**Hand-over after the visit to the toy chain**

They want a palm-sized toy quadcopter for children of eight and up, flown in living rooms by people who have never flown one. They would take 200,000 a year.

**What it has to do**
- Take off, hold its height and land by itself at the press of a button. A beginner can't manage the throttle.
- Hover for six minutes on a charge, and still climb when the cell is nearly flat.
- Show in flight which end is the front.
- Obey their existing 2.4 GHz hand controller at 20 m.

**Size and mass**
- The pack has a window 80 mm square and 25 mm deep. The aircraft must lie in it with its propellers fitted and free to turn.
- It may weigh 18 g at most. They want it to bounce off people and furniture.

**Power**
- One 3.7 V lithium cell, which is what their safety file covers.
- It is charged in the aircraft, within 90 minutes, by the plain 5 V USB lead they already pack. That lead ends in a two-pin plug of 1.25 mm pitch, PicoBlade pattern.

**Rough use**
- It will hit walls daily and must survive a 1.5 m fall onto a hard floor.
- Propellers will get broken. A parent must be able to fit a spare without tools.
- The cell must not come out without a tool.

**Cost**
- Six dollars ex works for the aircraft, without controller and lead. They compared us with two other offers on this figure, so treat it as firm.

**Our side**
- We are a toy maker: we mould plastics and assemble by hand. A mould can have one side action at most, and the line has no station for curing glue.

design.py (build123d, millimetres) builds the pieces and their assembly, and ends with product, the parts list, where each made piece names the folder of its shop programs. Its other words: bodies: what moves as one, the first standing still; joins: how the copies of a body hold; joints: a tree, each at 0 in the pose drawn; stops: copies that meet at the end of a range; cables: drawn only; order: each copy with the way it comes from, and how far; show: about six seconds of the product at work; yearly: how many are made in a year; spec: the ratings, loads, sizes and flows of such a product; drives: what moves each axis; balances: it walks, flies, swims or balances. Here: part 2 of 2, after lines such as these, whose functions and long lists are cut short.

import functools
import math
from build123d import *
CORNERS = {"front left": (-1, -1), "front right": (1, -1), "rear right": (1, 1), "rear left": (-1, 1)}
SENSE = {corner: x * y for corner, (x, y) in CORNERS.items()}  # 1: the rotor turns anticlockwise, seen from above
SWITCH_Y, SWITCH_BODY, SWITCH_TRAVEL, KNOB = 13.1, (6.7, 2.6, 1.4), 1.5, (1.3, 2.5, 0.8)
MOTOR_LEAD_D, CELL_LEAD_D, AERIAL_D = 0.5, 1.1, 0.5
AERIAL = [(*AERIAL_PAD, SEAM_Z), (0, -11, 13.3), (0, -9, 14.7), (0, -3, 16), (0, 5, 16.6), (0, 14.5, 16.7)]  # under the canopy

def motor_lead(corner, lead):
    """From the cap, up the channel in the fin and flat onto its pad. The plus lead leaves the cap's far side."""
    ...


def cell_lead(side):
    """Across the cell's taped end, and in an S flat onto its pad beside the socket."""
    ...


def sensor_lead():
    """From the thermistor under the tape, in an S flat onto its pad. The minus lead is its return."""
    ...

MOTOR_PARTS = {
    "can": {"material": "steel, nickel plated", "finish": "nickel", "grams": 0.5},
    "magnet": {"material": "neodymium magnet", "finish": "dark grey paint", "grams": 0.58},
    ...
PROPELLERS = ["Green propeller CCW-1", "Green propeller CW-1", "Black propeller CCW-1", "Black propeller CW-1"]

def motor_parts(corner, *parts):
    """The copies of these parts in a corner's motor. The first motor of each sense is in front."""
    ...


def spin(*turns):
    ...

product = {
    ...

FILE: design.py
    # Rails: VBAT, the cell, 3.7 V, by two 1.1 mm leads to J2, and from there straight to the motors: 1.9 A at full throttle, 4.9 A with
    #        all four stalled. The cell gives 2.9 A steadily and 5.7 A for seconds, and the board's copper bears 5 A.
    #        The return runs through the shunt R15 (10 milliohm), which the processor reads: it ramps the motors within 2.5 A, and
    #        cuts all four after 0.3 s of a jammed rotor's current (0.5 A or more over what the throttle asks), when its winding is 15 K warmer.
    #        VUSB, 5 V, from socket J1 to the charger U6, which gives VBAT 0.115 A (1 C) up to 4.2 V whichever way the switch stands, and loses
    #        VSW, 0.03 mA: the slide switch SW1 only enables the regulator, on from VBAT and off from VUSB. Off and unplugged, the gates fall
    #        and all four drives are cut. Plugged in, the processor holds the motors off, reads the charger's STAT pin and flashes the red
    #        lamps while the cell charges and the green ones when it is full; it sleeps between flashes (1 mA), so that the charge ends.
    #        +3V0, regulator U5, 0.2 A: processor U1, radio U2, gyro and accelerometer U3, barometer U4, lamps D5 to D8.
    #        TS, the thermistor on the cell's protection board, by a 0.5 mm lead to J4: the charger U6 waits while the cell is above 45 °C.
    # Motors: front left Q1 and rear right Q3 drive the anticlockwise ones, front right Q2 and rear left Q4 the clockwise ones (5 A each,
    #         low side, diodes D1 to D4), 0.6 A rated and 1.2 A stalled, each by two 0.5 mm leads to M1 to M4, red to VBAT.
    #         No brakes or encoders. The aerial is a quarter-wave wire on J3.
    "cables": [
        *[{"d": MOTOR_LEAD_D, "finish": "#e8541e plastic", "through": motor_lead(corner, 1)} for corner in CORNERS],
        *[{"d": MOTOR_LEAD_D, "finish": "white plastic" if SENSE[corner] > 0 else "#2f5fd0 plastic", "through": motor_lead(corner, -1)} for corner in CORNERS],
        {"d": CELL_LEAD_D, "finish": "#e8541e plastic", "through": cell_lead(1)},
        {"d": CELL_LEAD_D, "finish": "black plastic", "through": cell_lead(-1)},
        {"d": MOTOR_LEAD_D, "finish": "#f2c200 plastic", "through": sensor_lead()},
        {"d": AERIAL_D, "finish": "white plastic", "through": [["frame", list(point)] for point in AERIAL]},
    ],
    "order": [
        {"group": "electronics", "steps": [  # the aerial is soldered in with these
            {"put": ["Flight board-1"]},
            {"put": ["Switch body-1", "Switch slider-1"], "from": [0, 0, 1], "travel": 10},
            {"put": ["Charging socket-1"], "from": [0, 0, -1], "travel": 10},
            {"put": ["Cell pad-1"], "from": [0, 0, -1], "travel": 10},
            {"put": ["Barometer pad-1"], "from": [0, 0, -1], "travel": 10},
        ]},
        {"group": "battery", "steps": [{"put": ["Cell-1"]}, {"put": ["Insulating tape-1"], "from": [0, 1, 0], "travel": 10}]},  # the tape is wrapped on
        {"put": ["Upper shell-1"]},
        {"put": ["@electronics"], "from": [0, 0, -1], "travel": 15},
        # Each motor goes in with its minus lead toward the arm. All eleven leads are laid on pads of the board's underside, which is still open,
        # and soldered there; the cell lies behind the tail for that, and is then folded onto its pad.
        *[{"put": motor_parts(corner, *MOTOR_PARTS), "from": [0, 0, -1], "travel": 20} for corner in CORNERS],
        {"put": ["@battery"], "from": [0, 0, -1], "travel": 15},
        {"put": ["Lower shell-1"], "from": [0, 0, -1], "travel": 20},
        {"put": [f"Screw-{n}" for n in range(1, len(CORNERS) + 1)], "from": [0, 0, -1], "travel": 15},
        {"put": PROPELLERS, "from": [0, 0, 1], "travel": 10},
    ],
    "show": [
        {"move": {"power": SWITCH_TRAVEL}, "seconds": 0.5},
        {"light": True, "seconds": 0.4},
        {"move": spin(1, 1, 1, 1), "seconds": 0.8, "steady": True},  # spin up
        {"move": spin(6, 6, 6, 6), "seconds": 1.4, "steady": True},  # climb
        {"move": spin(8, 8, 10, 10), "seconds": 1, "steady": True},  # pitch forward
        {"move": spin(12, 10, 12, 14), "seconds": 1, "steady": True},  # roll
        {"move": spin(16, 12, 16, 16), "seconds": 1, "steady": True},  # yaw
        {"move": spin(17, 13, 17, 17), "seconds": 0.8, "steady": True},  # land
    ],
    "spec": {"grams": 16.4, "size": [77, 77, 21], "volts": 3.7, "watts": 4, "run_hours": 0.1},
}
